We want to sell a corded robot pool cleaner on tracks, for owners of private pools up to 12 m long who are tired of brushing by hand. It has to scrub and filter the floor, the walls and the waterline, and find its way round without anyone steering it. Plan on 40,000 a year.

One person carries it and stores it on a shelf, so keep it inside 500 x 450 x 320 mm and under 8.5 kg without the cable. People will haul it out full of water: the handle has to take 200 N. They'll also drag it in by its cable, so allow 100 N there. It should travel at least 10 m/min, move at least 12 m³/h of water and hold 3 litres of leaves and grit. Emptying it should be a one-minute job at the poolside without tools. It works down to 5 m, IP68, in chlorinated water from 5 to 45 °C, and sits in the sun in 40 °C air between runs. The poolside supply is fixed: 24 V DC, limited to 7.5 A, with the timer and switch in it. Normal running should stay around 130 W. The cable is fixed too: 18 m, floating, two cores, 7 mm across, with a moulded strain relief and a sealed plug.

We're a plastics and rubber moulder. Our tools open straight, with straight slides, and we have no unscrewing cores. The assembly line is people with screwdrivers and presses; there's no gluing or plastic welding station, so don't design for one.

## Design

**What the pool asks of the machine**

The hard case is the wall. There the weight pulls along the surface, and only water forces press the tracks on. The model's wet weight is 6.6 N: enough to sink, little enough to climb all but slippery tile. The other cases are:

- 200 N at the handle, when it comes out full
- 100 N at the cable's relief
- 5 m of water, 0.05 N/mm², on everything sealed
- a jammed track or brush

**Choices that set the layout**

| Question | Taken | Also weighed | Why it loses |
|---|---|---|---|
| Steering | one track motor; a baffle sends the pump's stream out of one side | a motor for each track | A second gearmotor weighs 0.56 kg, and the second case neck round it displaces only about 0.2 kg of water, so most of it becomes wet weight. It also needs a second drive seal. |
| Holding the wall | pump discharges upward, away from the tracks | discharge to both sides at once | The two jets cancel. Suction alone gives about 9 N, so the tracks need a friction of 6.6/9 = 0.73. With about 6 N of jet they need 6.6/15 = 0.44. |
| Driving the left track | through the rear brush roller | a shaft across the front wheels' axis | The front brush's axis is 38.25 mm from the wheels' axis and its fins reach 34.5 mm. A shaft thicker than 7.5 mm would touch them. |
| Emptying | basket lifted out from above | bag behind a door in the floor | The owner would have to turn over a wet 7.5 kg machine. |

The sealed motor case and pump sit in front, the basket behind. Water enters through the floor under the basket, passes its four filter walls, crosses to the pump and leaves through the lid.

**One motor, two tracks, two brushes**

The gearmotor gives 1.5 N m at 110 rpm, 4 N m at peak. A 12-tooth pinion drives a 46-tooth ring inside the right front wheel.

- Speed: 110 x 12/46 = 28.7 rpm. Each turn moves 38 teeth x 10.39 mm, so 11.3 m/min.
- Torque available at the wheel: 1.5 x 46/12 = 5.75 N m before losses.
- Torque needed: 6.6 N x 62.8 mm = 0.41 N m to climb. The front fins fold under 3 N. At a friction of 1 that is 0.10 N m at the brush, or 0.40 N m at the wheel. The rear fins add about 0.1 N m.
- Shaft: at peak the tooth force is 315 N, 24 mm outboard of the 608 bearing. On an 8 mm shaft that is 150 N/mm² in bending.

A second 12-tooth pinion on the same ring turns the front brush at 110 rpm. Its fin tips run at 24 m/min against 11.3 m/min of travel, so they scrub instead of rolling. The right track turns the rear roller at 38/20 of wheel speed, and the roller carries the torque to the left track.

Each track is moulded 2% short and stretched on, which gives about 45 N in each run when new, without a tensioner. The slack run stays taut up to about 90 N of pull. On a dry deck, 74 N of weight at a friction of 0.7 asks for 52 N. Stretched TPE relaxes, and below 26 N in each run that pull slackens it; the tension left after heat and time has to be measured and the stretch set by it. A jam at peak torque pulls 244 N, so teeth may jump: the drive's current limit must come down from 3.3 A to about 1.2 A for a new track, and lower for a relaxed one.

**Pump and steering baffle**

The pump motor gives 0.25 N m at 2,800 rpm, 73 W at the shaft. Its 68 mm impeller runs with 1 mm of gap at the tips. Upright, the baffle's shutters close both side ports and the stream goes up the chimney. Tilted 60°, the blade lies across the 48.8 mm chamber with about 0.5 mm to spare each side, and turns the stream into one port. The blade pivots on its middle, so the water's loads on its two halves largely cancel. The servo has 0.9 N m at stall.

**Keeping 5 m of water out without glue**

The case is a round bowl and lid with a 149 x 3 O-ring squeezed radially: 3 mm of cord in a 2.35 mm gap, 22%. The clips therefore carry none of the squeeze. At 5 m about 930 N presses on the lid. The pump motor hangs from the lid 0.2 mm above six ribs on the case floor, so it becomes a strut before the lid bends the circuit board.

Inside pressure works the other way. Air warmed from 20 to 45 °C gains 0.085 bar, about 32 N on each of five clips; the motors' heat adds to that. A leak test at 0.5 bar puts 186 N on each. The O-ring lies under a shoulder so that it rises with the lid and stays in its bore.

**Materials and how each family is made**

At 40,000 a year nearly everything is moulded.

| Pieces | Material | Process and what it asks |
|---|---|---|
| Chassis, upper body, trim, lid, top cover, handle, outlets, side covers | ASA, for sun | injection moulded, 2.5 mm main walls; slides for side features |
| Wheels, pinions, brush holders, adapters, discs, latch, case clips | acetal | injection moulded; teeth and bores drafted about 0.6° |
| Wheel and roller bushings | HDPE, runs wet | injection moulded, keyed or pressed in |
| Motor case, its lid, drive flange, baffle | PP-GF30 | injection moulded; slides for the case neck |
| Impeller | PA6-GF30 | injection moulded; parting follows the blades |
| Manifold, water tube, basket, door, bail, brackets, filter frames | PP | injection moulded; frames moulded onto die-cut mesh |
| Tracks, brush rings, skirt, inlet flap | TPE | injection moulded; tracks as closed loops |
| Drain and side flaps | EPDM | pressed |
| Brush tubes | PVC | extruded, sawn, cross-drilled |
| Floats | closed-cell foam | expanded in shut moulds |
| Ballast; basket springs | stainless 316 | stamped; coiled |
| Control board | FR4 | two-layer board |

The screws into plastic form their own threads in plain pilots, so no tool has to unscrew.

Bought: both motors, servo, 608 bearing, two 8 x 22 x 6 shaft seals, O-rings, sealed plugs and sockets, pleated filters, pins, screws, lock nuts and a desiccant bag.

**Cable and wiring**

The relief hooks into a keyhole in the upper body, with a cross rib behind it for the pull. The cable then makes a service loop and plugs into the case lid. The servo has its own sealed plug. Inside the case, leads run to one board with a fuse, both motor switches and a tilt sensor.

**Building and servicing it**

1. Fit pump motor, sockets and board to the case lid, and the gearmotor to its flange. The drive seal goes in last. Close the case, leak-test it and fit the impeller.
2. Lower the unit into the chassis. Add front roller, pinions, rear roller, wheels, brackets and tracks.
3. Add manifold, baffle and water tube, then plug in the servo and the cable, whose plug first passes through top cover and upper body.
4. Fit upper body, trim, outlets and top cover, then basket, lid and side covers.

The owner opens the latch and lifts out the basket, which two springs raise for the hand. Side covers prise off to reach wheels and tracks. The case opens at its clips.

**Check against the brief**

The model that follows has neither the extra foam nor the patched shaft screws called for below. The foam and the other open points hold up its release; the screws only need a changed order.

| Target | Verdict |
|---|---|
| 500 x 450 x 320 mm | met: 451 x 400 x 283, over the rear fins and with the fins folded on the floor |
| 8.5 kg | met: 7.5 kg |
| 10 m/min | met: 11.3 at rated motor speed |
| 12 m³/h | to be tested; estimate 13.9 with a clean filter |
| 3 litres | met: about 3.7 inside the filters |
| Emptying without tools | met by latch and lift-out basket; one minute to be timed |
| Floor, walls, waterline, finding its way | to be tested; missed on walls of slippery tile |
| 12 m pool on 18 m of cable | met for length: 13 m to the far end at 5 m depth, with 5 m left to reach the supply; tangling to be tested |
| 5 m, IP68 | to be tested on every case |
| 5 to 45 °C chlorinated water, 40 °C air, sun | to be tested; chlorine attacks acetal and NBR, so all acetal pieces and the shaft seals need grades proved in it |
| 24 V, 7.5 A, 130 W | met in steady running: 5.2 A for both motors, 125 W; a stalled servo briefly adds 10 W. 7.5 A is missed with both motors at their limits, 5.3 + 3.3 = 8.6 A, until the drive's is lowered |
| Handle 200 N | to be tested; prying on the upper body puts up to about 300 N on each of its two screws, 5.3 N/mm² in the hollow posts |
| Cable 100 N | to be tested |
| 40,000 a year, straight tools, no glue | met, except for thread lock on the two shaft screws; they must be bought with a dry locking patch, like the motors' sealing screws |

Weak spots, all still open:

- The hull's seams and vents leak, so only a little over half the flow is expected to pass the filter. The seams need seals and the vents flaps; the buyer must say whether the 12 m³/h means filtered water.
- Side thrust is estimated at 5.6 N against 4.3 N needed to turn, a thin margin. Both have to be measured, and the outlets reshaped if it vanishes.
- Slippery tile below a friction of 0.44 will defeat it on walls. While the baffle steers, the upward jet is gone and the side thrust of 5.6 N pulls across the weight. Together they make 8.7 N, and the limit rises to 8.7/9 = 0.96; at 4 N of wet weight it would still be 6.9/9 = 0.76. The controller must therefore keep the baffle upright on walls and steer on the floor only. About 0.3 litres more foam must bring the wet weight down to 4 N, for a limit of 4/15 = 0.27 on a straight climb. Its place and the grip on wet tile have to be worked out and tested, and with the pump off the brush fins may then hold the tracks off the floor.
- At 0.5 bar inside, the case lid may lift about 1.4 mm; the O-ring tolerates about 3.6 mm. The clips' strength at 186 N has yet to be worked out.
- A jam at peak torque pulls 244 N at the track, which slackens one run and may let teeth jump.

design.py (build123d, millimetres) builds the pieces and their assembly, and ends with product, the parts list, where each made piece names the folder of its shop programs. Its other words: bodies: what moves as one, the first standing still; joins: how the copies of a body hold; joints: a tree, each at 0 in the pose drawn; after: joints that move first; holds_by: the pair that keeps a setting, or hand, or load; stops: copies that meet at the end of a range; couples: gears, screws, belts and cables; rolls: how it runs on the floor; cables: drawn only; order: each copy with the way it comes from, and how far; show: about six seconds of the product at work; comes_out: pulls right out; along: threaded on before the wire is fixed; in_place: wound, tied or threaded where it sits; limbs: a latch, tab or flap that bends as part of its piece; yearly: how many are made in a year; spec: the ratings, loads, sizes and flows of such a product; drives: what moves each axis. Part 1 of 3:

FILE: design.py
"""Corded, tracked pool cleaning robot. X runs rearward from the large wheels, the drive side is +Y."""

import math
from functools import cache

from build123d import *


WALL = 2.5
DRAFT = 1.0
FINE = 0.6  # draft of ribs, bores and teeth
SHUT_OFF = 3.5  # lean of the edges at which a mould's halves shut on each other
SEAM = 0.5
HULL_GAP = 0.2  # of the seams through which the pump would draw past the basket
ROUND, ROOT = 1.25, 0.65  # inside corners between walls, and at the roots of ribs and bosses
CUT, KEEP, LOOSE = Mode.SUBTRACT, Mode.INTERSECT, Mode.PRIVATE
SIDE = Plane.XZ  # sketches in (x, z), extruded toward -Y
END = Plane.YZ  # sketches in (y, z), extruded toward +X
SIDES = (-1, 1)
OUTSIDE, INSIDE, ANYWHERE = 1, -1, (-500, 500)

# Thread-forming screws for plastics, A4 stainless
SCREW, PILOT, CLEAR, BOSS, WELL = 4.2, 3.3, 4.8, 8.6, 9.6
SMALL_PILOT, SMALL_CLEAR, SMALL_BOSS = 2.3, 3.3, 6.4

# Track loop
WHEELBASE = 337.3
TRACK_TEETH, LARGE_TEETH, SMALL_TEETH = 94, 38, 20
TOOTH_PITCH = 10.391
LARGE_R, SMALL_R = (n * TOOTH_PITCH / math.tau for n in (LARGE_TEETH, SMALL_TEETH))
SLOPE = math.degrees(math.asin((LARGE_R - SMALL_R) / WHEELBASE))
TRACK_STRETCH = 0.02  # each track is moulded so much short of its way round the wheels, which is its tension
BELT_IN, BELT_OUT, LUG_TOP, TOOTH_TIP, GUIDE_TIP = -0.8, 1.7, 5.7, -3.8, -7.3  # from the pitch line
FRONT_AXLE = (0, LARGE_R + LUG_TOP)
REAR_AXLE = (WHEELBASE * math.cos(math.radians(SLOPE)), SMALL_R + LUG_TOP)

# Distances from the centre plane, out to the side cover
BRUSH_END, ADAPTER_END, HOLDER_IN, HOLDER_OUT = 137, 139.5, 147.2, 153.5
WHEEL_IN, TRACK_IN, GEAR_IN, GEAR_OUT = 154.5, 155, 156, 176
WEB_IN, WEB_OUT, GUIDE_IN, TRACK_OUT, WHEEL_OUT = 182.3, 184.8, 185.5, 191, 194
COVER_IN, COVER_OUT = 195, 200

# Ring gear and its two pinions
MODULE, RING_TEETH, PINION_TEETH, SHIFT = 2.25, 46, 12, 0.3
CENTRES = MODULE * (RING_TEETH - PINION_TEETH) / 2
PINION_ANGLE = 50
BRUSH_ANGLE = PINION_ANGLE + 25 * 360 / RING_TEETH  # a whole number of teeth further on
DRIVE_AXLE, BRUSH_AXLE = ((CENTRES * math.cos(math.radians(a)), FRONT_AXLE[1] + CENTRES * math.sin(math.radians(a))) for a in (PINION_ANGLE, BRUSH_ANGLE))

# Rollers
TUBE_R, TUBE_BORE, SKIN_R = 25, 22.8, 27.5
FINS, REAR_FIN_R, FRONT_FIN_R, FIN_ROOT, FIN_TIP = 15, 46.5, 34.5, 1.4, 0.8
BRUSH_RINGS, RING_LONG, SLIT_WIDE, FRONT_FIN_ANGLE = 11, 24.9, 1.2, 13
FLOOD_HOLE, FLOOD_R = 6, 16.6
REAR_JOURNAL, REAR_HEX, REAR_SEAT, SEAT_END = 24, 19, 32, 167.5
FRONT_JOURNAL, FRONT_HEX, FRONT_SEAT = 16, 13, 21
STUB_R, STUB_END, STUB_BOSS_END, BUSH_R = 14, 190, 160, 17

# Chassis
FLOOR, TUB_FRONT, TUB_HALF, TUB_CORNER_X = 18, -22, 143.5, 283
TUB_REAR, TUB_LEAN = 311, 0.115
FRONT_ARCH, REAR_ARCH, ARCH_END = 38, 52, 141.8
RIM_Z, RIM_RISE, LEDGE_FROM = 143, 0.09, 45
# The ledge closes the hull under nose and trim, so that the pump draws through the basket
LEDGE = [(-41.7, 0), (-41.3, 30), (-39.3, 68), (-35.5, 97), (-30, 114), (-22, 130), (-12, 140), (-5, 145.8), (-2, 146.7), (0, 149.5), (12, 154.3), (18, 162), (30, 167.5), (32, 170.7),
         (LEDGE_FROM, 170.6), (75, 171.4), (115, 171.5), (150, 170.9), (200, 168.8), (250, 165.2), (294.7, 160.4), (336.9, 132.2), (340.5, 100), (343.6, 70.6), (349, 70.4), (351.2, 35), (352, 0)]
BODY_FOOT, SHAFT_SLOT = (98, 122), 10
RIB_FROM, RIB_PITCH, RIB_HIGH, RIB_FOOT, LONE_RIB = 142.1, 7.3, 2.5, 72, 110
BODY_POSTS = [(70, s * 112, 170) for s in SIDES]  # x, y, top
TRIM_POSTS = [(x, s * y, z) for x, y, z in ((160, 118, 140), (302, 100, 176)) for s in SIDES]
HOLDER_R, HOLDER_SCREWS = 59, [(-16.6, s * 23.8) for s in SIDES]  # from the line to the brush
BRACKET_SCREWS = [(98, -26), (98, 26), (268, 0)]  # along the track's centre line
SIDE_BOSS_END = 157
INLET_X, INLET_LONG, INLET_WIDE, INLET_TOP = 230, 150, 26, 48
INLET_SEAT, SEAT_LAND = 36.8, 6.2  # the shoulder on which the basket stands
SPRING_SEATS = [(INLET_X, s * 94) for s in SIDES]
SKIRT_PLUGS = [(INLET_X + a * 40, y) for a in SIDES for y in (-105, -35, 35, 105)]
DRAIN_PLUGS = [(309, y) for y in (-72, -36, 0, 36, 72)]
BALLAST_X, BALLAST_SCREWS, BALLAST_Z = 158, (-60, 60), 31

# Upper body: height, front, half width, depth of the corner
NOSE = [(84, -43, 162, 92), (110, -38, 161.5, 90), (128, -32.5, 161, 87), (146, -26, 160, 82), (161, -19, 158.2, 75), (176, -10, 154.9, 68),
        (190, 1, 151.7, 58), (199, 7.5, 149.7, 51), (212, 9.5, 146.7, 48), (226, 10.6, 143.6, 46), (240, 11.6, 139.5, 46), (256, 13, 132, 46)]
NOSE_EDGE = [(-60, 88), (-36, 88), (0, 137), (12, 142.8), (23, 144.9)]
NOSE_TOP = 250
SCOOP = [(6, 222.5), (36, 225, 20), (50.5, NOSE_TOP)]
OUTLET = [(71.2, 225.6, 9), (117.4, 232.8, 11), (141, 203.8, 9), (123.3, 186, 14), (57.6, 171.6, 8)]
THROAT = [(82, 215.5, 6), (119, 220.5, 5), (125, 213, 4), (124, 193.5, 6), (80, 182, 3)]
LOUVRES = [((65.4, 172.5), (77, 218), (145, 231)), ((73.8, 175.5), (82.8, 208), (145, 219.9)),
           ((82.5, 178), (89.7, 200), (145, 210.8)), ((91, 180), (95.2, 191.5), (145, 201))]  # foot, knee and tip; both ends run out through the funnel
OUTLET_FOOT, OUTLET_LEAN, THROAT_Y = (156, 171), 0.226, 124

# Handle: leans forward, built along its legs
HANDLE_TILT, HANDLE_FOOT, GRIP_HALF, HANDLE_BLEND = 27, (18.6, 216), 95, 2.5
HANDLE = [(205, 19.5, 148.3, 38), (226, 14.2, 143.6, 36), (240, 7.1, 139.5, 34), (256, -0.6, 132.5, 31), (270, -7.3, 124, 28), (279, -11.6, 114, 26), (288, -15.9, 96, 24)]
HANDLE_SEAT, HANDLE_CORNER, HANDLE_HEEL = 35.2, 5, (52, 250.4)  # length of the legs' seat, its corner, and the top of the wall behind it
HANDLE_SCREWS = [(u, s * y) for s in SIDES for u, y in ((12.5, 107), (22, 123))]  # across the leg, from the centre plane
HANDLE_PEGS, HANDLE_PEG = [(25, s * 107) for s in SIDES], 3.6
GRIP_RIBS, LEG_VENTS = (-32, 32), [(17.5, s * 101.5) for s in SIDES]

# Flank trim and lid: their seam and the trim's long edges rise alike
DECK_Z, DECK_RISE = 169.7, 0.24
TRIM_FRONT = [(25.8, 161.8), (29.3, 155), (31, 145)]
TRIM_EDGE = [(139, 124.5, 70), (400, 187.4)]
TRIM_TOP = [(122, 184), (135.6, 191.6), (144, 202.4), (146, 204.7)]
FLANK_HALF = [(10, 159), (81, 155.8), (152, 151.3), (223, 145.7), (294, 137.8), (365, 126.5)]  # x, half width at the seam
FLANK_BULGE = [(-22, -5.5), (0, 0), (15, 5.5), (30, 14), (45, 21), (62, 24.6), (95, 26.5)]  # depth under the seam, bulge
TAIL_X, TAIL_Z, TAIL_LEAN, TAIL_BOW, TAIL_HALF, TAIL_FACET = 324.2, 247, 0.21, 7.2, 130, 33
BUMPER_TOP, BUMPER_HALF = 216, 70
CROWN_X, CROWN_Z, CROWN_R = 172, 283.4, 880
LID_ARCH = [(0, 0), (60, 1.8), (100, 6), (118, 11), (129, 20), (136, 33), (142.6, 52), (149, 77), (153, 100)]  # half width, drop from the crown
LID_FRONT = [(79, 277), (92, 268.5), (103, 254.4), (146, 205.3)]
LID_REAR, LID_SEAM_Y, LID_GAP = 323, 114, 0.6
LID_SEAM = [(310, 263.4), (324, 259.7), (324, 270), (310, 270)]  # a short groove that runs out of each rear corner
HINGE, HINGE_R, HINGE_Y, HINGE_PIN, UPSTAND_X, UPSTAND_TOP = (326, 263.5), 4.2, 62, 3, 324.7, 258.5
CHEEK_IN, CHEEK_OUT, CHEEK_R = 7.5, 11.5, 3.5  # from the knuckle's middle, and ahead of the pin
LID_VENTS = [*((185, y) for y in range(-35, 36, 10)), (173, -5), (173, 5)]
LID_OPEN, LID_RIBS, STOP_HOOKS, STOP_HALF = 100, range(-30, 31, 10), range(-25, 26, 10), 31
LATCH_HALF, LATCH_SEAT, LATCH_FLOOR, LATCH_SCREWS = 36, 269.7, 263.5, [(92, s * 26) for s in SIDES]
COVER_TOP, HOOD_TOP = 270, 267
COVER_SCREWS = [(97, s * 76) for s in SIDES]  # under the lid
GROMMET, GROMMET_NECK, GROMMET_HEAD = (71, -64), 10, 21.6

# Motor unit
PUMP_X, CASE_R, CASE_FLOOR, CASE_RIM, CASE_WALL = 88, 78, 30, 131, 3
CASE_FLANGE, CLIP_ANGLES, CLIP_R = 85, (34, 104, 180, 252, 326), 92
CASE_POSTS = [(119, s * 99, CASE_RIM - CASE_WALL) for s in SIDES]
NECK_END, NOSE_R = 128, 14

# Manifold
SPLIT_Z, CHAMBER = 200, (46, 145, 44)  # front, rear, half width
CHIMNEY_FROM, CHIMNEY_TOP = 103, 274
GRILLE_FROM, GRILLE_PITCH, GRILLE_SLOTS = CHIMNEY_FROM + 5, 8, 5

# Filter basket
BASKET_X, BASKET_FOOT, BASKET_TOP, BASKET_LONG, BASKET_WIDE = INLET_X, INLET_SEAT + 2.2, 252, 226, 102
COLLAR_TOP, COLLAR_GAP = 238.5, 5
SPRING_FOOT, SPRING_WIRE, SPRING_OUTER, SPRING_GRIP = FLOOR + WALL, 1.1, 15.6, 0.3


# ---------------------------------------------------------------- sketches and features

def tan(degrees):
    return math.tan(math.radians(degrees))


def polar(r, degrees, centre=(0, 0)):
    return centre[0] + r * math.cos(math.radians(degrees)), centre[1] + r * math.sin(math.radians(degrees))


def lookup(rows, x, column=1):
    """The value of a table at x, on straight lines between its rows."""
    a, b = next(((a, b) for a, b in zip(rows, rows[1:]) if x <= b[0]), rows[-2:])
    return a[column] + (b[column] - a[column]) * (x - a[0]) / (b[0] - a[0])


def rect(x0, x1, y0, y1, r=0):
    return [(x0, y0, r), (x1, y0, r), (x1, y1, r), (x0, y1, r)]


def about(x, y, wide, long, r=0):
    return rect(x - wide / 2, x + wide / 2, y - long / 2, y + long / 2, r)


def spoke(inner, outer, wide, angle):
    """A strip that runs out from the origin."""
    return [polar(s * wide / 2, angle + 90, polar(r, angle)) for r, s in ((inner, -1), (outer, -1), (outer, 1), (inner, 1))]


def both(half):
    """An outline from its +Y half."""
    return [*half, *((p[0], -p[1], *p[2:]) for p in reversed(half) if p[1])]


def hexagon(flats):
    return [polar(flats / math.sqrt(3), 60 * k) for k in range(6)]


def inset(points, by):
    """The outline (x, y[, corner radius]) moved inward."""
    flat = [Vector(p[0], p[1]) for p in points]
    turn = math.copysign(1, sum(a.cross(b).Z for a, b in zip(flat, flat[1:] + flat[:1])))
    moved = []
    for k, p in enumerate(flat):
        a, b = (p - flat[k - 1]).normalized(), (flat[(k + 1) % len(flat)] - p).normalized()
        q = p + Vector(-a.Y - b.Y, a.X + b.X) * (turn * by / (1 + a.dot(b)))
        r = points[k][2] if len(points[k]) > 2 else 0
        moved.append((q.X, q.Y, r and max(r - by * turn * math.copysign(1, a.cross(b).Z), 0.3)))
    return moved


def chain(steps):
    """A closed wire: each step is (start,) for a line or (start, middle) for an arc, and ends at the next start."""
    edges = []
    for step, following in zip(steps, steps[1:] + steps[:1]):
        a, b = Vector(step[0]), Vector(following[0])
        if len(step) > 1 and (Vector(step[1]) - a).cross(b - a).length > 1e-4:
            edges.append(Edge.make_three_point_arc(a, step[1], b))
        elif (b - a).length > 1e-6:
            edges.append(Edge.make_line(a, b))
    return Wire(edges)


def sketch(points, height=0, on=Plane.XY):
    """A face from corners (x, y[, radius]), at a height over a plane."""
    flat, steps = [Vector(p[0], p[1], height) for p in points], []
    for k, p in enumerate(flat):
        r = points[k][2] if len(points[k]) > 2 else 0
        a, b = (flat[k - 1] - p).normalized(), (flat[(k + 1) % len(flat)] - p).normalized()
        half = math.acos(max(-1, min(1, a.dot(b)))) / 2
        if r:
            reach = r / math.tan(half)
            steps += [(p + a * reach, p + (a + b).normalized() * (r / math.sin(half) - r)), (p + b * reach,)]
        else:
            steps.append((p,))
    return Face(chain([tuple(on.from_local_coords(p) for p in step) for step in steps]))


def pad(points, start, end, draft=0, on=Plane.XY, mode=Mode.ADD):
    """Extrudes an outline from start to end; it shrinks on the way by the draft."""
    if not draft:
        return extrude(sketch(points, start, on), amount=end - start, dir=on.z_dir, mode=mode)
    return loft([sketch(points, start, on), sketch(inset(points, abs(end - start) * tan(draft)), end, on)], ruled=True, mode=mode)


def across(points, half=250, mode=Mode.ADD):
    """Extrudes a side view to both sides of the centre plane."""
    return pad(points, -half, half, on=SIDE, mode=mode)


def wedge(points, half, level, lean, mode=Mode.ADD):
    """A side view, so wide to each side at a level."""
    return loft([Face(chain([((x, s * (half + (z - level) * tan(lean)), z),) for x, z, *_ in points])) for s in SIDES], ruled=True, mode=mode)


def turned(profile, at=(0, 0), on=Plane.XY, mode=Mode.ADD):
    """Revolves (radius, height[, corner radius]) about the plane's normal through a point."""
    origin = on.from_local_coords((at[0], at[1], 0))
    return revolve(sketch(profile, on=Plane(origin, on.x_dir, -on.y_dir)), Axis(origin, on.z_dir), mode=mode)


def pin(at, d, start, end, draft=0, on=Plane.XY, mode=Mode.ADD):
    """A round boss or hole, d across at its start."""
    return turned([(0, start), (d / 2, start), (d / 2 - abs(end - start) * tan(draft), end), (0, end)], at, on, mode)


def hole(at, d, start, end, draft=0, on=Plane.XY):
    return pin(at, d, start, end, draft, on, CUT)


def pilot(at, mouth, floor, d=PILOT, on=Plane.XY, mode=CUT):
    """The drafted hole for a thread-forming screw."""
    return pin(at, d + 0.1, mouth, floor, FINE, on, mode)


def ring(inner, outer, start, end, at=(0, 0), on=Plane.XY, mode=Mode.ADD):
    return turned(rect(inner, outer, start, end), at, on, mode)


def corners(shape, way, x=ANYWHERE, y=ANYWHERE, z=ANYWHERE, sharper=20):
    """A solid's sharp outside or inside edges whose middles lie in a box; y counts to both sides of the centre plane."""
    sides, found = {}, ShapeList()
    for face in shape.faces():
        for edge in face.edges():
            sides.setdefault(edge, []).append(face)
    for edge, faces in sides.items():
        p = edge @ 0.5
        if len(faces) == 2 and x[0] < p.X < x[1] and y[0] < abs(p.Y) < y[1] and z[0] < p.Z < z[1]:
            a, b = (face.normal_at(p) for face in faces)
            if a.get_angle(b) > sharper and way * a.cross(b).dot(edge % 0.5) > 0:
                found.append(edge)
    return found


def near(value, within=0.1):
    return value - within, value + within


def screw_well(at, floor, top, mode):
    """A sunk screw seat: its outside is cut from a shell's room, its bore from the shell's skin."""
    spread = (top - floor) * tan(FINE)
    if mode == "outside":
        turned([(0, floor), (WELL / 2 + 1.8, floor), (WELL / 2 + 1.8 + spread, top), (0, top)], at, mode=CUT)
    else:
        turned([(0, floor - 1), (CLEAR / 2, floor - 1), (CLEAR / 2, floor + WALL), (WELL / 2, floor + WALL), (WELL / 2 + spread, top), (0, top)], at, mode=CUT)


def track_plane(side, angle=-SLOPE, at=FRONT_AXLE):
    """Z points outboard along an axle; X rises at the angle from the rearward direction."""
    x, z = polar(1, angle)
    return Plane((at[0], 0, at[1]), (x, 0, z), (0, side, 0))


def holder_plane(side):
    return track_plane(side, BRUSH_ANGLE)


def deck(x):
    return DECK_Z + DECK_RISE * x


def rim(x):
    return RIM_Z + RIM_RISE * x


# ---------------------------------------------------------------- upper body, handle and top cover

def plan_loft(rows, wall=0, rear=175, steps=18, mode=Mode.ADD):
    """A smooth body through level sections with a bowed front and straight sides."""
    faces, low, high = [], rows[0][0], rows[-1][0]
    for k in range(steps + 1):
        z = low + (high - low) * k / steps
        front, half, depth = (sum(lookup(rows, z + e, c) for e in (-3, 0, 3)) / 3 for c in (1, 2, 3))
        front += wall * math.hypot(1, (lookup(rows, z + 4, 1) - lookup(rows, z - 4, 1)) / 8)
        half -= wall * math.hypot(1, (lookup(rows, z + 4, 2) - lookup(rows, z - 4, 2)) / 8)
        depth -= wall
        bow = [[(front, 0, z), (front, s * 0.9 * half, z), (front + 0.22 * depth, s * half, z), (front + depth, s * half, z)] for s in SIDES]
        ends = [bow[1][-1], (rear, half, z), (rear, -half, z), bow[0][-1]]
        faces.append(Face(Wire([Edge.make_bezier(*bow[0][::-1]), Edge.make_bezier(*bow[1]), *(Edge.make_line(a, b) for a, b in zip(ends, ends[1:]))])))
    return loft(faces, mode=mode)


HANDLE_PLANE = Plane((HANDLE_FOOT[0], 0, HANDLE_FOOT[1]), (polar(1, HANDLE_TILT)[0], 0, polar(1, HANDLE_TILT)[1]), (-polar(1, HANDLE_TILT)[1], 0, polar(1, HANDLE_TILT)[0]))
FENDER_END = [(x - SEAM, z) for x, z in TRIM_FRONT[::-1]]
BODY_HEM = [*NOSE_EDGE, *FENDER_END[:2], (34, 157), (BODY_FOOT[0] - 1.2, 171.5), *((x, rim(x) + 0.1) for x in BODY_FOOT), (BODY_FOOT[1] + 1.6, 178), (142, 192), (144.6, 204.5)]  # behind the trim


def fender(wall):
    """The cone over each track that leads into the trim."""
    with BuildPart() as part:
        for s in SIDES:
            turned([(0, 100), (64.6 - 1.15 * wall, 100), (64 - 1.15 * wall, 132), (34.3 - 1.15 * wall, 176), (0, 176)], (50, s * 118))
        across([(-30, 90), (42, 90), (34, 180), (-30, 180)] if wall else [(-30, 90), (FENDER_END[0][0], 90), *FENDER_END, (FENDER_END[2][0], 180), (-30, 180)], mode=KEEP)
    return part.part


def handle_notch(wall):
    """Where the handle's legs sit."""
    ahead = polar(-40, HANDLE_TILT, HANDLE_FOOT)
    notch = inset([ahead, (*polar(HANDLE_SEAT, HANDLE_TILT, HANDLE_FOOT), HANDLE_CORNER), HANDLE_HEEL, (54, 270), (ahead[0], 270)], -wall)
    with BuildPart() as part:
        pad(notch, GRIP_HALF - 2 - wall, 200, on=SIDE)
        pad(rect(-80, 80, -GRIP_HALF + wall - 0.2, GRIP_HALF - wall + 0.2), 195, 275, 1, mode=CUT)
        if not wall:
            fillet(corners(part.part, OUTSIDE, x=(0, 60), y=near(GRIP_HALF, 5), z=(195, 262)), ROOT)
        mirror(about=Plane.XZ)
    return part.part


def outlet_window(side, mode=CUT):
    return pad(inset(OUTLET, 2.3), -side * 138, -side * 210, -0.5, on=SIDE, mode=mode)


@cache
def body_skin():
    with BuildPart() as part:
        plan_loft(NOSE)
        add(fender(0))
        across([*BODY_HEM, (LID_FRONT[2][0] + 2.9, NOSE_TOP), *SCOOP[::-1], (-60, SCOOP[0][1] - 6)], mode=KEEP)
        add(handle_notch(0), mode=CUT)
        pad(about(CHIMNEY_FROM + 20, 0, 43, 2 * CHAMBER[2] + 4, 5), NOSE_TOP - 6, NOSE_TOP + 1, mode=CUT)
        x, y = GROMMET  # keyhole: the plug passes its eye, the cable's relief hooks into its slot
        hole((x, y - 19), GROMMET_HEAD + 1.4, NOSE_TOP - 6, NOSE_TOP + 1)
        pad(about(x, y - 10, GROMMET_NECK + 0.4, GROMMET_NECK + 20.4, GROMMET_NECK / 2), NOSE_TOP - 6, NOSE_TOP + 1, mode=CUT)
        for x, y, z in BODY_POSTS:
            screw_well((x, y), z, NOSE_TOP + 1, "bore")
        for s in SIDES:
            outlet_window(s)
            pilot(COVER_SCREWS[s > 0], NOSE_TOP + 1, NOSE_TOP - 14)
        for places, wide, long in ((HANDLE_SCREWS, 6, 5.6), (HANDLE_PEGS, 4.5, 4.4)):  # cored upright through the leaning seat
            for at in places:
                seat = HANDLE_PLANE.from_local_coords((*at, -WALL / 2))
                pad(about(seat.X, seat.Y, wide, long, long / 2 - 0.1), seat.Z - 4, seat.Z + 4, mode=CUT)
    return part.part


@cache
def body_room():
    with BuildPart() as part:
        plan_loft([(80, *NOSE[0][1:]), *NOSE[1:]], WALL, rear=170)
        add(fender(WALL))
        across(inset([(-70, 70), (180, 70), (180, NOSE_TOP), *SCOOP[::-1], (-70, SCOOP[0][1] - 7)], WALL), mode=KEEP)
        add(handle_notch(WALL), mode=CUT)
        fillet(corners(part.part, OUTSIDE, x=(0, 160), z=(200, 300)), ROUND)
        for x, y, z in BODY_POSTS:
            screw_well((x, y), z, NOSE_TOP, "outside")
        for at in COVER_SCREWS:
            pin(at, BOSS, NOSE_TOP - 13, NOSE_TOP, -FINE, mode=CUT)
        pad(about(GROMMET[0] + 14.5, 0, 1.8, 290), NOSE_TOP, NOSE_TOP - 13, FINE, mode=CUT)  # takes the cable's pull
        fillet(corners(part.part, OUTSIDE, x=(60, 110), z=(NOSE_TOP - 12, 300)), ROOT)
        for x, y, z in BODY_POSTS:
            pad(rect(HANDLE_HEEL[0], GROMMET[0] + 14.5, y - 0.9, y + 0.9), NOSE_TOP, NOSE_TOP - 12.5, FINE, mode=CUT)
    return part.part


def make_upper_body():
    with BuildPart() as part:
        add(body_skin())
        add(body_room(), mode=CUT)
    return part.part


HANDLE_HEM = [polar(-50, HANDLE_TILT, HANDLE_FOOT), (*polar(HANDLE_SEAT - SEAM, HANDLE_TILT, HANDLE_FOOT), HANDLE_CORNER), (HANDLE_HEEL[0] - SEAM, HANDLE_HEEL[1])]
HANDLE_BACK = [(37.5, 261, 60), (24, 282, 3), (-30, 263.6)]
GRIP_OPENING = [(-GRIP_HALF - 2, -20), (GRIP_HALF + 2, -20), (GRIP_HALF - 1.5, 36, 14), (1.5 - GRIP_HALF, 36, 14)]  # its sides lean for the mould's shut-off


def upright(shape):
    """From the robot's frame to the handle's own."""
    return HANDLE_PLANE.to_local_coords(shape)


@cache
def handle_skin():
    with BuildPart() as body:
        plan_loft(HANDLE, rear=70, steps=10)
        across([*HANDLE_HEM, *HANDLE_BACK], mode=KEEP)
        fillet(body.edges().filter_by(GeomType.BSPLINE).filter_by_position(Axis.Z, HANDLE_BACK[0][1], 300), HANDLE_BLEND)
    with BuildPart() as part:
        add(upright(body.part))
        pad(GRIP_OPENING, -20, 70, on=END, mode=CUT)
        for at in HANDLE_PEGS:  # locate each leg and take the load across it
            turned([(0, 0.1 - WALL), (HANDLE_PEG / 2 - 0.4, 0.1 - WALL), (HANDLE_PEG / 2, 0.5 - WALL), (HANDLE_PEG / 2, 1), (0, 1)], at)
        for at in (*((17.5, y) for y in GRIP_RIBS), *LEG_VENTS):  # let the air out of grip and legs
            pad(about(*at, 3.4, 6 if at[1] in GRIP_RIBS else 3.4, 1.6), 55 if at[1] in GRIP_RIBS else 51, 70, -FINE, mode=CUT)
    return part.part


@cache
def handle_room():
    with BuildPart() as body:
        plan_loft([(200, 20.7, 149.4, 38), *HANDLE[1:]], WALL, rear=75, steps=10)
        back, ridge, front = HANDLE_BACK
        across(inset([(-40, 170), (80, 170), (70, 236.8), back, (*ridge[:2], WALL + 2), front], WALL), mode=KEEP)
        fillet(corners(body.part, OUTSIDE, z=(240, 300)), ROUND)
    with BuildPart() as part:
        add(upright(body.part))
        for s in SIDES:
            pad(rect(-20, 70, s * (GRIP_HALF + 0.9), s * (GRIP_HALF + 3)), 0, 70, -FINE, mode=CUT)
        fillet(corners(part.part, OUTSIDE, y=near(GRIP_HALF, 7), z=(5, 70)), 1)
        for y in GRIP_RIBS:
            pad(about(20, y, 70, 1.4), 39, 70, -FINE, mode=CUT)
        fillet(corners(part.part, OUTSIDE, y=near(GRIP_RIBS[1], 5), z=(36, 70)), ROOT)
        for u, y in HANDLE_SCREWS[::2]:  # ties the forward boss to the wall
            pad(rect(-5, u - 3, y - 2, y + 2), 0, 64, -FINE, mode=CUT)
        for at, depth in zip(HANDLE_SCREWS, 2 * (56, 44)):
            pin(at, 8.8, 0, 64, -FINE, mode=CUT)
            pin(at, 4.1, -1, depth, 0.55)
        for at in HANDLE_PEGS:
            pin(at, HANDLE_PEG + 0.02, -WALL, 64, -0.5, mode=CUT)
    return part.part


def make_handle():
    with BuildPart() as part:
        add(handle_skin())
        add(handle_room(), mode=CUT)
    return part.part


COVER_HEM = [(20, NOSE_TOP), (LID_FRONT[2][0] + 4, NOSE_TOP), (134, 226), (147, deck(147) + SEAM), (200, deck(200) + SEAM)]
LATCH_SLOT = rect(69.2, 77, -9, 9)


def cover_body(wall):
    """The hump behind the handle, and the hood that runs on under the lid."""
    shoulder = [(135.2, 240), (134.4, NOSE_TOP + 1), (128, 257.6, 12), (102, 260, 8), (92, COVER_TOP - 0.6, 16), (0, COVER_TOP + 0.3, 2000)]
    with BuildPart() as hood:
        pad(inset(rect(84, 170, -106, 106, 12), wall), 195 + wall, HOOD_TOP - wall, DRAFT)
        if wall:
            fillet(hood.edges().group_by(Axis.Z)[-1], ROUND)
    with BuildPart() as pocket:  # under the latch
        pad(inset(rect(68.8, 98, -LATCH_HALF - 1, LATCH_HALF + 1, 2), -wall), LATCH_FLOOR - wall, 280, -DRAFT)
        fillet(pocket.edges().group_by(Axis.Z)[0], ROUND + wall)
    with BuildPart() as part:
        pad(inset([*shoulder, *((-p[0], *p[1:]) for p in shoulder[-2::-1])], wall), 30, 120, on=END)
        front = [(50, 238), (55.5, 263, 12), (62, COVER_TOP + 0.8, 8), (80, COVER_TOP + 1.5)]
        if wall:
            across(inset([*front, (85.5, COVER_TOP, 4), (91, HOOD_TOP, 3), (111, HOOD_TOP), (114, 238)], wall), mode=KEEP)
            fillet(corners(part.part, OUTSIDE, x=(50, 66), z=(245, 280)), ROUND)
        else:
            across([*front, (86, COVER_TOP), (LID_FRONT[1][0] - 1, HOOD_TOP + 0.6), (LID_FRONT[2][0] - 1, LID_FRONT[2][1]), (LID_FRONT[2][0] + 3.4, NOSE_TOP), (106.4, 238)], mode=KEEP)
        add(hood.part)
        add(pocket.part, mode=CUT)
    return part.part


@cache
def top_cover_skin():
    with BuildPart() as part:
        add(cover_body(0))
        across([*COVER_HEM, (200, 290), (20, 290)], mode=KEEP)
        pad(inset(rect(CHIMNEY_FROM, CHAMBER[1], -CHAMBER[2], CHAMBER[2], 6), -0.5), HOOD_TOP - 6, 280, mode=CUT)
        pad(LATCH_SLOT, LATCH_FLOOR - 4, LATCH_FLOOR + 2, mode=CUT)
        hole(GROMMET, GROMMET_HEAD + 0.4, COVER_TOP - 10, 280, -FINE)
        for at in COVER_SCREWS:
            screw_well(at, NOSE_TOP, 275, "bore")
    return part.part


@cache
def top_cover_room():
    with BuildPart() as part:
        add(cover_body(WALL))
        for at in COVER_SCREWS:
            screw_well(at, NOSE_TOP, 275, "outside")
        fillet(corners(part.part, OUTSIDE, x=(66, 105), y=(-1, 84), z=(262, 280), sharper=45), ROOT)
    return part.part


def make_top_cover():
    with BuildPart() as part:
        add(top_cover_skin())
        add(top_cover_room(), mode=CUT)
    return part.part


def outlet_face(points, proud):
    """An outline of the side view, laid on the leaning flank."""
    stretch = math.hypot(1, OUTLET_LEAN)
    flank = Plane((0, -OUTLET_FOOT[0] - proud, OUTLET_FOOT[1]), (1, 0, 0), (0, -1, OUTLET_LEAN))
    return sketch([(p[0], (p[1] - OUTLET_FOOT[1]) * stretch, *p[2:]) for p in points], on=flank)


def outlet_funnel(wall, mode=Mode.ADD):
    mouth = inset(OUTLET, 2.5 + wall)
    faces = [outlet_face(mouth, 0.3 if not wall else 3), outlet_face(inset(mouth, 0.2), -8), sketch(inset(THROAT, wall - 2), THROAT_Y - wall / 2, SIDE)]
    return loft(faces, ruled=True, mode=mode)


OUTLET_BARBS = [(4, 0), (2, 1)]  # the corners between which each barb lies


@cache
def make_left_outlet():
    with BuildPart() as passages:
        outlet_funnel(2)
        for foot, knee, tip in LOUVRES:
            path = [foot, (*knee, 5), tip, (tip[0], 150), (foot[0], 150)]
            with BuildPart(mode=LOOSE) as blade:
                pad(inset(path, -0.95), THROAT_Y - 2, 164, 0.5, on=SIDE)
                pad(inset(path, 0.95), THROAT_Y - 2, 164, -0.5, on=SIDE, mode=CUT)
            add(blade.part, mode=CUT)
    with BuildPart() as bore:
        for passage in passages.solids():
            ends = {edge for face in passage.faces().filter_by(GeomType.PLANE) if abs(face.normal_at().Y) > 0.9 for edge in face.edges()}
            add(passage.fillet(ROOT, [edge for edge in corners(passage, OUTSIDE, sharper=45) if edge not in ends]))
    with BuildPart() as mouth:  # the louvres stand back from the bezel
        outlet_funnel(2)
        loft([outlet_face(rect(40, 160, 140, 245), proud) for proud in (-0.3, 5)], mode=KEEP)
    with BuildPart() as part:
        outlet_funnel(0)
        loft([outlet_face(OUTLET, 0.15), outlet_face(inset(OUTLET, 0.1), 0.9), outlet_face(inset(OUTLET, 0.9), 1.7)], ruled=True)
        for a, b in OUTLET_BARBS:
            start, stop = (Vector(*inset(OUTLET, 2.6)[k][:2]) for k in (a, b))
            middle, way = (start + stop) / 2, (stop - start).normalized()
            out = Vector(math.copysign(1 / way.Y, middle.X - 100), 0)
            barb = lambda high: [(*middle + way * u + out * v,)[:2] for u, v in ((-6, -1), (6, -1), (6, high), (-6, high))]
            loft([outlet_face(barb(1.0), -2.9), outlet_face(barb(0.9), -3.7), outlet_face(barb(-0.2), -7)], ruled=True)
        add(mouth.part, mode=CUT)
        add(bore.part, mode=CUT)
    return part.part


def make_right_outlet():
    with BuildPart() as part:
        add(make_left_outlet())
        mirror(about=Plane.XZ, mode=Mode.REPLACE)
    return part.part


# ---------------------------------------------------------------- flank trim, lid and latch

def facet(z, y):
    """The point of a rear corner's facet at a height and a half width."""
    return TAIL_X + TAIL_LEAN * (TAIL_Z - z) - (y - TAIL_HALF - 0.05 * (TAIL_Z - z)) / tan(TAIL_FACET), y


def tail(z, wall=0):
    """The plan of the bowed rear and its two facets."""
    x, y = facet(z, TAIL_HALF + 0.05 * (TAIL_Z - z))
    return inset(both([(0, 200), facet(z, 200), (x, y, 5), (x + 2 * TAIL_BOW, 0, 760)]), wall)


def flank(wall):
    """The band that bulges out over the tracks and wraps round the rear."""
    faces = []
    for x, half in FLANK_HALF:
        lean = lambda d: math.hypot(1, (lookup(FLANK_BULGE, d + 5) - lookup(FLANK_BULGE, d - 5)) / 10)
        curves = [[(x, s * (half + bulge - wall * lean(d)), deck(x) - d) for d, bulge in FLANK_BULGE] for s in SIDES]
        faces.append(Face(Wire([*map(Edge.make_spline, curves), *(Edge.make_line(curves[0][k], curves[1][k]) for k in (0, -1))])))
    with BuildPart() as stern:
        loft([sketch(tail(z, wall), z) for z in (100, 275)], ruled=True)
        bumper = lambda z, x, half: sketch(inset(both([(320, half), (x - 2.5, half, 3), (x + 2.5, 0, 800)]), wall), z)
        loft([bumper(160, 357.2, BUMPER_HALF + 6), bumper(BUMPER_TOP - wall, 342.8 + 0.26 * wall, BUMPER_HALF - 4)], ruled=True)
    with BuildPart() as part:
        loft(faces)
        add(stern.part, mode=KEEP)
    return part.part


BASKET_MOUTH = about(BASKET_X, 0, BASKET_WIDE + 2 * COLLAR_GAP, BASKET_LONG + 2 * COLLAR_GAP, 8)


def knuckle(front):
    x, z = HINGE
    return [(front, z - HINGE_R), (x + HINGE_R, z - HINGE_R, HINGE_R - 0.1), (x + HINGE_R, z + HINGE_R, HINGE_R - 0.1), (front, z + HINGE_R)]


def lid_opened(point):
    x, z = point[0] - HINGE[0], point[1] - HINGE[1]
    return polar(math.hypot(x, z), math.degrees(math.atan2(z, x)) - LID_OPEN, HINGE)


# The lid's heel swings up through a slot in the deck and stops under a row of hooks
HEEL = [(LID_REAR - 2.4, deck(LID_REAR) + LID_GAP), (327.9, deck(LID_REAR) + LID_GAP), (329.8, 239), (327.7, 239), (326.25, 245.6), (LID_REAR - 2.4, 245.6)]
HEEL_RIB = [(312, 239), (294, 250.5)]
HOOK_ROOT, HOOK_TIP = (lid_opened((lookup([p[::-1] for p in HEEL[3:5]], z), z)) for z in (238, 243.8))
HOOK_FOOT = HOOK_ROOT[0] - 1.6  # the back leans 3.5 degrees, as the mould shuts on it
HOOK = [(291.8, deck(291.8) - 1), (HOOK_FOOT, deck(HOOK_FOOT) - 1), HOOK_ROOT, HOOK_TIP, (HOOK_TIP[0] - 0.2, 269.3), (HOOK_ROOT[0], 270.5), (293.3, 270.5)]
HEEL_SLOT = [(HOOK[1][0], 235), (331.3, 235), (328.4, deck(328.4) + 0.1), (HOOK[1][0], deck(HOOK[1][0]) + 0.1)]


def plate(points, y, thick, thickest_at):
    """A rib with a side view, drafted away from a height."""
    return loft([Face(chain([((x, y + s * (thick / 2 - abs(z - thickest_at) * tan(0.55)), z),) for x, z in points])) for s in SIDES], ruled=True, mode=LOOSE)


BODY_WAIST = [(0, 155.4), (26, 155.4), (28, 156.2), (38, 157.2), (50, 157.3), (75, 156.2), (122, 153.7), (135.6, 152), (147.3, 149.9)]  # where the trim's lip meets the upper body
LID_LAND = [(148, 147.8), (211, 144), (265, 138.7), (296, 134.5), (321.7, 129.2), (321.7, STOP_HALF + 1.6)]


def lid_land():
    # A low bead on the deck closes the lid's seam from behind
    strip = [*LID_LAND, *inset(both(LID_LAND), WALL)[len(LID_LAND) - 1::-1]]
    face = lambda s, up, by: Face(chain([((x, s * y, deck(x) + up),) for x, y, _ in inset(strip, by)]))
    for s in SIDES:
        loft([face(s, -0.4, 0), face(s, LID_GAP - HULL_GAP, 0.2)], ruled=True)


@cache
def trim_skin():
    with BuildPart() as zone:
        across([*TRIM_FRONT, *TRIM_EDGE, (400, deck(400)), *TRIM_TOP[::-1]])
        pad(both([(360, 84), (UPSTAND_X, 84), (UPSTAND_X + 8.4, 0, 760)]), UPSTAND_TOP, 240, -FINE)
        pad(inset(BASKET_MOUTH, -WALL - 0.2), COLLAR_TOP + 6, 205, -FINE)
        fillet(corners(zone.part, INSIDE, x=(160, 335), y=(-1, 125), z=(205, 255)), ROUND)
        level = (COLLAR_TOP - DECK_Z - 0.4) / DECK_RISE  # behind it the collar is a bead on the deck
        across([(160, COLLAR_TOP), (level, COLLAR_TOP), (295, deck(295) + 0.4), (295, 260), (160, 260)], mode=CUT)
    with BuildPart() as part:
        add(flank(0))
        add(zone.part, mode=KEEP)
        pad(BASKET_MOUTH, 200, COLLAR_TOP + 5, -FINE, mode=CUT)
        pad(inset(BASKET_MOUTH, -0.2), COLLAR_TOP - 2, COLLAR_TOP + 2, -25, mode=CUT)  # leads the basket in
        pad(both([(x, y + HULL_GAP) for x, y in BODY_WAIST]), 150, 215, mode=CUT)
        lid_land()
        for x, y, z in TRIM_POSTS:
            screw_well((x, y), z, 250, "bore")
        x, z = HINGE
        for s in SIDES:
            cheek = [(x - CHEEK_R - 0.1, deck(x - CHEEK_R) - 1), (x + 4.6, deck(x) - 1), (x + HINGE_R, z + HINGE_R, 3.2), (x - CHEEK_R + 0.05, z + HINGE_R, 3.2)]
            for way in SIDES:
                pad(cheek, s * (HINGE_Y + way * CHEEK_IN), s * (HINGE_Y + way * CHEEK_OUT), on=SIDE)
            hole(HINGE, HINGE_PIN - 0.03, s * (HINGE_Y - 13), s * (HINGE_Y + 13), on=SIDE)
            hole(HINGE, HINGE_PIN + 0.8, s * (HINGE_Y + CHEEK_OUT), s * (HINGE_Y + CHEEK_OUT - 0.5), 45, on=SIDE)
        across(HEEL_SLOT, STOP_HALF + 1.5, CUT)
        add([plate(HOOK, y, 3.6, 235) for y in STOP_HOOKS])
    return part.part


@cache
def trim_room():
    with BuildPart() as part:
        add(flank(WALL))
        roof = inset([(0, 90), (400, 90), (400, deck(400)), *TRIM_TOP[::-1], (0, TRIM_FRONT[0][1] - 6)], WALL)
        across(roof, mode=KEEP)
        side = [p[:2] for p in roof[:1:-1]]
        fillet([edge for edge in corners(part.part, OUTSIDE, x=(20, 335), z=(165, 260)) if edge.geom_type != GeomType.LINE and (edge @ 0.5).Z > lookup(side, (edge @ 0.5).X) - 0.1], ROUND)
        for x, y, z in TRIM_POSTS:
            screw_well((x, y), z, 250, "outside")
        x, y, _ = TRIM_POSTS[-1]  # ribs under the hooks, tied to both wells and to the tail
        front, back, arm, foot = x - 6, x - 3.9, STOP_HALF + 2.5, 216
        pad(both([(front, y - 20, 20), (x - 1.1, y), (x + 1.1, y), (back, y - 20.3, 18), (back, arm + 2.1, ROUND), (345, arm + 2.1), (345, arm), (back, arm, ROUND)]), 250, foot, 0.5, mode=CUT)
        fillet([edge for edge in corners(part.part, OUTSIDE, x=(149, 335), y=(-1, 130), z=(195, 260)) if abs((edge @ 0.5).Z - foot) > 0.1], ROOT)
    return part.part


def make_flank_trim():
    with BuildPart() as part:
        add(trim_skin())
        add(trim_room(), mode=CUT)
    return part.part


def lid_arch(wall):
    """The lid's section swept over its crown."""
    half = [Vector(CROWN_X, y, CROWN_Z - drop) for y, drop in LID_ARCH]
    curve = Edge.make_spline([Vector(p.X, -p.Y, p.Z) for p in half[:0:-1]] + half)
    if wall:
        stations = [k / 40 for k in range(41)]
        curve = Edge.make_spline([curve @ t + Vector(1, 0, 0).cross(curve % t) * -wall for t in stations])
    axis = Axis((CROWN_X, 0, CROWN_Z - CROWN_R), (0, 1, 0))
    revolve(Face(Wire([curve, Edge.make_line(curve @ 1, curve @ 0)])).rotate(axis, -9), axis, 22)


def lid_facets(wall):
    """The trim's corner facets run on into the lid."""
    loft([sketch(inset(both([(0, 200), facet(z, 200), facet(z, 90)]), wall), z) for z in (180, 300)], ruled=True, mode=KEEP)


def plate_across(x, start, end, foot):
    """A wall that hangs from the lid; whatever its foot, its faces lie in the same two planes."""
    half = lambda z: 0.6 + (z - LID_FRONT[2][1]) * tan(0.5)
    return pad([(x - half(foot), foot), (x + half(foot), foot), (x + half(290), 290), (x - half(290), 290)], -start, -end, on=SIDE, mode=LOOSE)


LID_HEM = [(40, LID_FRONT[0][1]), *LID_FRONT, (LID_REAR, deck(LID_REAR) + LID_GAP)]


@cache
def lid_skin():
    with BuildPart() as part:
        lid_arch(0)
        across([*LID_HEM[1:], (LID_REAR - 4, 292), (LID_FRONT[0][0] + 1, 292)], mode=KEEP)
        lid_facets(0)
        # The outlet grille, and at the crown a vent to each bay between the ribs, by which the air leaves as the robot sinks
        add([pad(about(GRILLE_FROM + GRILLE_PITCH * k, s * 21, 5.6, 39, 2.5), 272, 290, -FINE, mode=LOOSE) for k in range(GRILLE_SLOTS) for s in SIDES], mode=CUT)
        add([pad(about(*at, 5, 3, 1.4), 277, 290, -FINE, mode=LOOSE) for at in LID_VENTS], mode=CUT)
        face = HINGE[0] - CHEEK_R - 0.5
        for s in SIDES:
            pad(LID_SEAM, s * LID_SEAM_Y, s * (LID_SEAM_Y + 0.8), on=SIDE, mode=CUT)
            for way in SIDES:  # room for the hinge's cheeks
                pad([(face, 246), (face + 3, 246), (face + 3, 266), (face - 0.2, 266)], s * (HINGE_Y + way * (CHEEK_IN - 0.5)), s * (HINGE_Y + way * (CHEEK_OUT + 0.5)), on=SIDE, mode=CUT)
            pad(knuckle(320.5), s * HINGE_Y - 7, s * HINGE_Y + 7, on=SIDE)
            hole(HINGE, HINGE_PIN + 0.3, s * (HINGE_Y - 8), s * (HINGE_Y + 8), on=SIDE)
        across(HEEL, STOP_HALF)
        add([plate([(328.2, 239), *HEEL_RIB, (HEEL_RIB[1][0], 256), (LID_REAR - 2, 256), HEEL[0], (327.4, HEEL[0][1] - 0.1)], y, 2.1, 285) for y in LID_RIBS])
    return part.part


def lid_grid():
    # The frame that closes the basket's top, the ribs that carry the heel's moment, and the rear wall
    foot, front, rear = BASKET_TOP + 0.1, BASKET_X - BASKET_WIDE / 2, BASKET_X + BASKET_WIDE / 2
    side, rib = BASKET_LONG / 2, 0.7  # half a rib, at the frame's foot
    back = lambda z: lookup([(190, LID_REAR - WALL + 5.2), (292, LID_REAR - WALL - 4)], z)
    spread = lambda z: (z - foot) * tan(0.55)
    upright_body = lambda plan, way, mode: loft([sketch(inset(plan(back(z) + spread(z)), way * spread(z)), z) for z in (215, 290)], ruled=True, mode=mode)
    band = LID_RIBS[-1] + rib
    with BuildPart() as under:
        upright_body(lambda x: rect(front + 1.7, rear - 1.7, 1.7 - side, side - 1.7, 4.3), 1, Mode.ADD)
        across([(front, 274), (rear - 4, foot), (rear - 4, 200), (front, 200)], mode=KEEP)
    with BuildPart() as part:
        upright_body(lambda x: both([(front + 0.4, side - 0.4, 5.6), (rear - 0.4, side - 0.4, 5.6), (rear - 0.4, band, ROUND), (x, band, ROUND), (x, 160), (345, 160)]), -1, Mode.ADD)
        for a, b in zip(LID_RIBS, LID_RIBS[1:]):
            upright_body(lambda x: rect(front + 1.7, rear - 1.7, a + rib, b - rib, ROUND), 1, CUT)
            upright_body(lambda x: rect(rear - 0.4, x, a + rib, b - rib, ROUND), 1, CUT)
        for s in SIDES:
            upright_body(lambda x: [(front + 1.7, s * band, ROUND), (rear - 1.7, s * band, ROUND), (rear - 1.7, s * (side - 1.7), 4.3), (front + 1.7, s * (side - 1.7), 4.3)], 1, CUT)
        add(under.part, mode=CUT)
        across([(170, 200), (HEEL_RIB[0][0], 200), *HEEL_RIB, (rear + 2, foot), (170, foot)], mode=CUT)
        for at in BASKET_GATES:  # clears the stubs on the basket's rim
            pad(about(*at, 6, 5), BASKET_TOP, BASKET_TOP + GATE_ROOM, 20, mode=CUT)
    return part.part


def lid_collar():
    # Leads the chimney's jet to the grille; its front wall runs on to both sides and closes on the top cover
    x, half, foot = CHIMNEY_FROM + 0.5, CHAMBER[2] - 1.2, CHIMNEY_TOP + 0.4
    with BuildPart() as part:
        pad(both([(x, half), (CHAMBER[1], half, 4)]), foot, 290, -0.5)
        add(plate_across(x, -half - 3, half + 3, foot))
        for s in SIDES:
            for y, low in ((half + 2.7, HOOD_TOP + 0.5), (105.8, 235)):
                add(plate_across(x, s * y, s * 142, low))
        pad(rect(x + 0.9, CHAMBER[1] - 1.5, 1.5 - half, half - 1.5, 2.5), foot, 290, 0.5, mode=CUT)
        fillet(corners(part.part, INSIDE, z=(foot + 4, 290)), 1)
    return part.part

@cache
def lid_room():
    with BuildPart() as part:
        lid_arch(WALL)
        across([(50, 195), (200, 195), (335, 230), (335, 292), (50, 292)], mode=KEEP)
        lid_facets(WALL)
        add([lid_grid(), lid_collar()], mode=CUT)
        for at in LATCH_SCREWS:
            pin(at, SMALL_BOSS, LATCH_SEAT, 285, -FINE, mode=CUT)
        roof = set(part.faces().filter_by(GeomType.REVOLUTION).edges())
        fillet([edge for edge in corners(part.part, OUTSIDE, x=(80, 330), z=(235, 290)) if edge in roof], ROOT)
        for at in LATCH_SCREWS:
            pilot(at, LATCH_SEAT - 1, LATCH_SEAT + 8.1, SMALL_PILOT, mode=Mode.ADD)
    return part.part


def make_lid():
    with BuildPart() as part:
        add(lid_skin())
        add(lid_room(), mode=CUT)
    return part.part


# ---------------------------------------------------------------- chassis

def tub_plan(z, wall=0):
    half, rear = TUB_HALF + (z - FLOOR) * tan(DRAFT), TUB_REAR + TUB_LEAN * (z - FLOOR)
    return inset(both([(TUB_FRONT - (z - FLOOR) * tan(FINE), half, 5), (rear, half, rear - TUB_CORNER_X)]), wall)


def tub_reach(origin, angle, z):
    """How far the tub's wall lies from a point, in a direction of the +Y half."""
    rear, half, r = tub_plan(z)[1]
    low, high = 0, 200
    for _ in range(30):
        x, y = polar((low + high) / 2, angle, origin)
        if math.hypot(max(x - rear + r, 0), max(y - half + r, 0)) < r:
            low = (low + high) / 2
        else:
            high = (low + high) / 2
    return low


def rib(origin, angle):
    """An upright rib that flares out under the ledge."""
    top = rim(polar(tub_reach(origin, angle, 170), angle, origin)[0]) - 1
    reach = lambda z: tub_reach(origin, angle, z)
    flare = reach(top) + (6 if 0 < angle < 90 else 8 if origin[0] > 290 else 14)
    knee = top - 24
    profile = [((reach(RIB_FOOT) - 1.2, RIB_FOOT),), ((reach(RIB_FOOT) + RIB_HIGH, RIB_FOOT),),
               ((reach(knee) + RIB_HIGH, knee), (0.7 * (reach(top - 9) + RIB_HIGH) + 0.3 * flare, top - 9)), ((flare, top),), ((reach(top) - 1.2, top),)]
    place = lambda u, z, s: (*polar(s * (1 + (z - RIB_FOOT) * tan(0.5) - (u - reach(top)) * tan(FINE) * (angle == 90)), angle + 90, polar(u, angle, origin)), z)
    return Solid.make_loft([chain([tuple(place(u, z, s) for u, z in step) for step in profile]) for s in SIDES], ruled=True)


def arch(axle, radius, way):
    """The side view of the hollow over a roller; way points from the roller to the tub."""
    foot = axle[0] + way * (radius + (axle[1] - 5) * tan(2 * DRAFT))
    steps = [((foot, 5),), (polar(radius, 90 - way * 88, axle), polar(radius, 90 - way * 45, axle)), (polar(radius, 90, axle),), ((axle[0] - way * 40, axle[1] + radius),), ((axle[0] - way * 40, 5),)]
    return Face(chain([tuple((x, 160, z) for x, z in step) for step in steps]))


def between_arms(mode):
    return pad(rect(-120, 420, -ARCH_END, ARCH_END), -20, 200, FINE, mode=mode)


def arches(wall):
    with BuildPart() as part:
        extrude(arch(BRUSH_AXLE, FRONT_ARCH + wall, 1), amount=320, dir=(0, -1, 0))
        extrude(arch(REAR_AXLE, REAR_ARCH + wall, -1), amount=320, dir=(0, -1, 0))
        if not wall:
            between_arms(KEEP)
            fillet(corners(part.part, OUTSIDE, x=(-50, 370), y=(130, 150), z=(6, 100)), ROUND)
    return part.part


def post(x, y, top, mode):
    """A post that rises from the floor."""
    return turned([(0, FLOOR + 1), (5.2 + (top - FLOOR - 15) * tan(POST_DRAFT), FLOOR + 1), (5.2, top - 14), (4.9, top), (0, top)], (x, y), mode=mode)


def post_core(x, y, top, mode):
    """Hollows a post from below, up to its pilot hole."""
    return turned([(0, 0), (3 + (top - 14) * tan(POST_DRAFT), 0), (3, top - 14), (PILOT / 2 + 0.07, top - 14), (PILOT / 2 - 0.08, top), (0, top)], (x, y), mode=mode)


def on_side(side, plane, points):
    """Points of a side plane, as seen on that side's level plane."""
    level = track_plane(side, 0)
    return [(*level.to_local_coords(plane.from_local_coords((*p, 0))),)[:2] for p in points]


def side_screws(side):
    return on_side(side, holder_plane(side), HOLDER_SCREWS) + on_side(side, track_plane(side), BRACKET_SCREWS)


LEDGE_TO = 346  # behind it the ledge rises under the bumper's hem
TUB_TOP = [*((x + HULL_GAP / 2, z - HULL_GAP) for x, z in NOSE_EDGE), (33, NOSE_EDGE[-1][1] - HULL_GAP), *((x, rim(x)) for x in (LEDGE_FROM, LEDGE_TO)), (400, TRIM_EDGE[-1][1] - HULL_GAP)]
CORNER_WALL = [(-24, 126.8), (-4, 146.8), (-6, 148.8), (-26, 128.8)]  # shuts off each front corner of the tub, which the nose does not cover
TUB_SIDE = [*TUB_TOP, (400, 0), (-60, 0)]
INLET = about(INLET_X, 0, INLET_WIDE, INLET_LONG, 3)
DRAIN_WINDOWS = [rect(289, 302, y - 16, y + 16, 2) for y in (-54, -18, 18, 54)]
POSTS, POST_DRAFT = BODY_POSTS + TRIM_POSTS + CASE_POSTS, 2.5


@cache
def chassis_skin():
    ribs = [rib((x, 100), 90) for x in (LONE_RIB, *(RIB_FROM + RIB_PITCH * k for k in range(23)))]
    ribs += [rib((TUB_CORNER_X, 104), angle) for angle in (44, 35, 26, 17, 8)]
    ribs += [rib((TUB_CORNER_X, RIB_PITCH * (k + 0.5)), 0) for k in range(15)]
    with BuildPart() as tub:
        loft([sketch(tub_plan(z), z) for z in (FLOOR, 185)], ruled=True)
    with BuildPart() as ledge:
        add(tub.part)
        across([*inset(TUB_SIDE, WALL)[:len(TUB_TOP)], (400, 200), (-60, 200)])
        fillet(corners(ledge.part, INSIDE, x=(-30, 380), y=(-1, 160)), ROUND)
        pad(both(LEDGE), 80, 190, mode=KEEP)
    with BuildPart() as part:
        add(tub.part)
        for s in SIDES:
            axle, rear = track_plane(s, 0), track_plane(s, 0, REAR_AXLE)
            x, z = REAR_AXLE
            pad(rect(-17, 38, 51.5, 86, 6), s * 143, s * 145.7, on=SIDE)  # thickens the wall at the stub axle
            pad([(274, FLOOR + 0.5), (x + 28, z - 20, 19), (x + 28, z + 28, 27), (274, z + 31)], s * 140, s * 144.9, on=SIDE)  # arm of the rear roller
            pin((0, 0), 2 * STUB_R, STUB_END, 142.5, -FINE, on=axle)
            pin((0, 0), REAR_SEAT + 6, SEAT_END, 142.5, -FINE, on=rear)
            for at in side_screws(s):
                pin(at, BOSS, SIDE_BOSS_END, 142.8, -FINE, on=axle)
        fillet([edge for edge in corners(part.part, INSIDE, y=(141, 147)) if edge.is_closed], ROOT)
        add(ledge.part)
        across(TUB_SIDE, mode=KEEP)
        for s in SIDES:
            for x in (BODY_FOOT[0] - 1.5, BODY_FOOT[1] + 1.5):  # take the handle's pull from the upper body's foot
                pad(about(x, s * 156, 2.2, 16), rim(x) - 1, rim(x) + 4, DRAFT)
        add([post(x, y, top, LOOSE) for x, y, top in POSTS])
        across([(-40, 52), (-8, 50.5), (0, 42), (1, 10), (-40, 10)], mode=CUT)  # clears the brush holders
        for s in SIDES:
            axle, rear = track_plane(s, 0), track_plane(s, 0, REAR_AXLE)
            turned([(0, STUB_BOSS_END), (BOSS / 2, STUB_BOSS_END), (BOSS / 2 + 0.2, 145, ROUND), (STUB_R - 2.9, 145, ROUND), (STUB_R - 2.4, 192), (0, 192)], on=axle, mode=CUT)
            pilot((0, 0), STUB_BOSS_END + 1, 145, on=axle)
            for wide, long in ((4, 40), (40, 4)):
                pad(about(0, 0, wide, long), STUB_END - 9, STUB_END + 1, -FINE, on=axle, mode=CUT)
            add([pilot(at, SIDE_BOSS_END + 1, 144.8, on=axle, mode=LOOSE) for at in side_screws(s)], mode=CUT)
            hole((0, 0), REAR_SEAT, 138, SEAT_END + 1, -0.5, on=rear)
            pad(rect(0, 40, -REAR_JOURNAL / 2 - 0.4, REAR_JOURNAL / 2 + 0.4), 138, SEAT_END + 1, -0.5, on=rear, mode=CUT)
        drive = track_plane(1, 0, DRIVE_AXLE)
        hole((0, 0), 2 * NOSE_R + 0.4, 140, 150, on=drive)
        pad(rect(-SHAFT_SLOT / 2, SHAFT_SLOT / 2, -60, 0), 140, 175, on=drive, mode=CUT)  # the drive shaft is lowered through it
        add([post_core(x, y, top, LOOSE) for x, y, top in POSTS], mode=CUT)
        pad(INLET, INLET_TOP + 1, 10, -FINE, mode=CUT)
        pad(inset(INLET, WALL - SEAT_LAND), INLET_SEAT - WALL, 10, -FINE, mode=CUT)
        add([pad(window, 95, 30, -FINE, mode=LOOSE) for window in DRAIN_WINDOWS], mode=CUT)
        add([pin(at, 5, 10, 25, mode=LOOSE) for at in SKIRT_PLUGS], mode=CUT)
        add([pin(at, 5, 70, 95, mode=LOOSE) for at in DRAIN_PLUGS], mode=CUT)
        add([*ribs, *(r.mirror(Plane.XZ) for r in ribs)])
        add(arches(0), mode=CUT)
    return part.part


@cache
def chassis_room():
    with BuildPart() as part:
        loft([sketch(tub_plan(z, WALL), z) for z in (FLOOR + WALL, 190)], ruled=True)
        add(arches(WALL), mode=CUT)
        for s in SIDES:
            pad([(x, s * y) for x, y in CORNER_WALL], 60, 190, 0.55, mode=CUT)
        fillet(corners(part.part, OUTSIDE, z=(0, 180)), ROUND)
        # The basket's door stands on the inlet's shoulder: the filter's pressure drop presses this joint shut and cannot sink the basket
        pad(inset(INLET, -SEAT_LAND), INLET_SEAT, FLOOR, -FINE, mode=CUT)
        for x, y, top in POSTS:
            post(x, y, top, CUT)
        fillet(corners(part.part, OUTSIDE, z=(0, 100)), ROUND)
        for angle, offset in ((0, 80), (180, 70), (90, 25), (270, 25)):  # steer the basket's foot onto the inlet
            face = basket_half(angle, BASKET_FOOT) + 0.6
            guide = [(face - 0.2, FLOOR), (face, BASKET_FOOT + 2), (face + 7, 56), (face + 9, 56), (face + 9.4, FLOOR)]
            add([basket_side(angle).location * plate(guide, s * offset, 2.2, FLOOR) for s in SIDES], mode=CUT)
        for s in SIDES:  # the motor case stands on them
            pad(rect(28, 130, s * 19, s * 21), FLOOR, CASE_FLOOR - 0.1, FINE, mode=CUT)
        for y in BALLAST_SCREWS:
            pin((BALLAST_X, y), BOSS, BALLAST_Z, FLOOR, -FINE, mode=CUT)
        fillet(corners(part.part, OUTSIDE, z=(0, 100)), ROOT)
        loft([sketch(inset(INLET, -out), z) for out, z in ((WALL + 0.1, INLET_SEAT - 1), (WALL, INLET_TOP - 2), (WALL - 1.2, INLET_TOP))], ruled=True, mode=CUT)
        grip = (SPRING_OUTER + SPRING_GRIP) / 2 - SPRING_WIRE
        for at in SPRING_SEATS:  # each spring's end coil is pressed over the root of its peg
            turned([(4.2, FLOOR), (grip, FLOOR), (grip, SPRING_FOOT + 2.5), (6.5, SPRING_FOOT + 3.5), (6.3, FLOOR + 9), (4.4, FLOOR + 9)], at, mode=CUT)
        for y in BALLAST_SCREWS:
            pilot((BALLAST_X, y), BALLAST_Z + 1, FLOOR + 1.8, mode=Mode.ADD)
    return part.part


def make_chassis():
    with BuildPart() as part:
        add(chassis_skin())
        add(chassis_room(), mode=CUT)
    return part.part
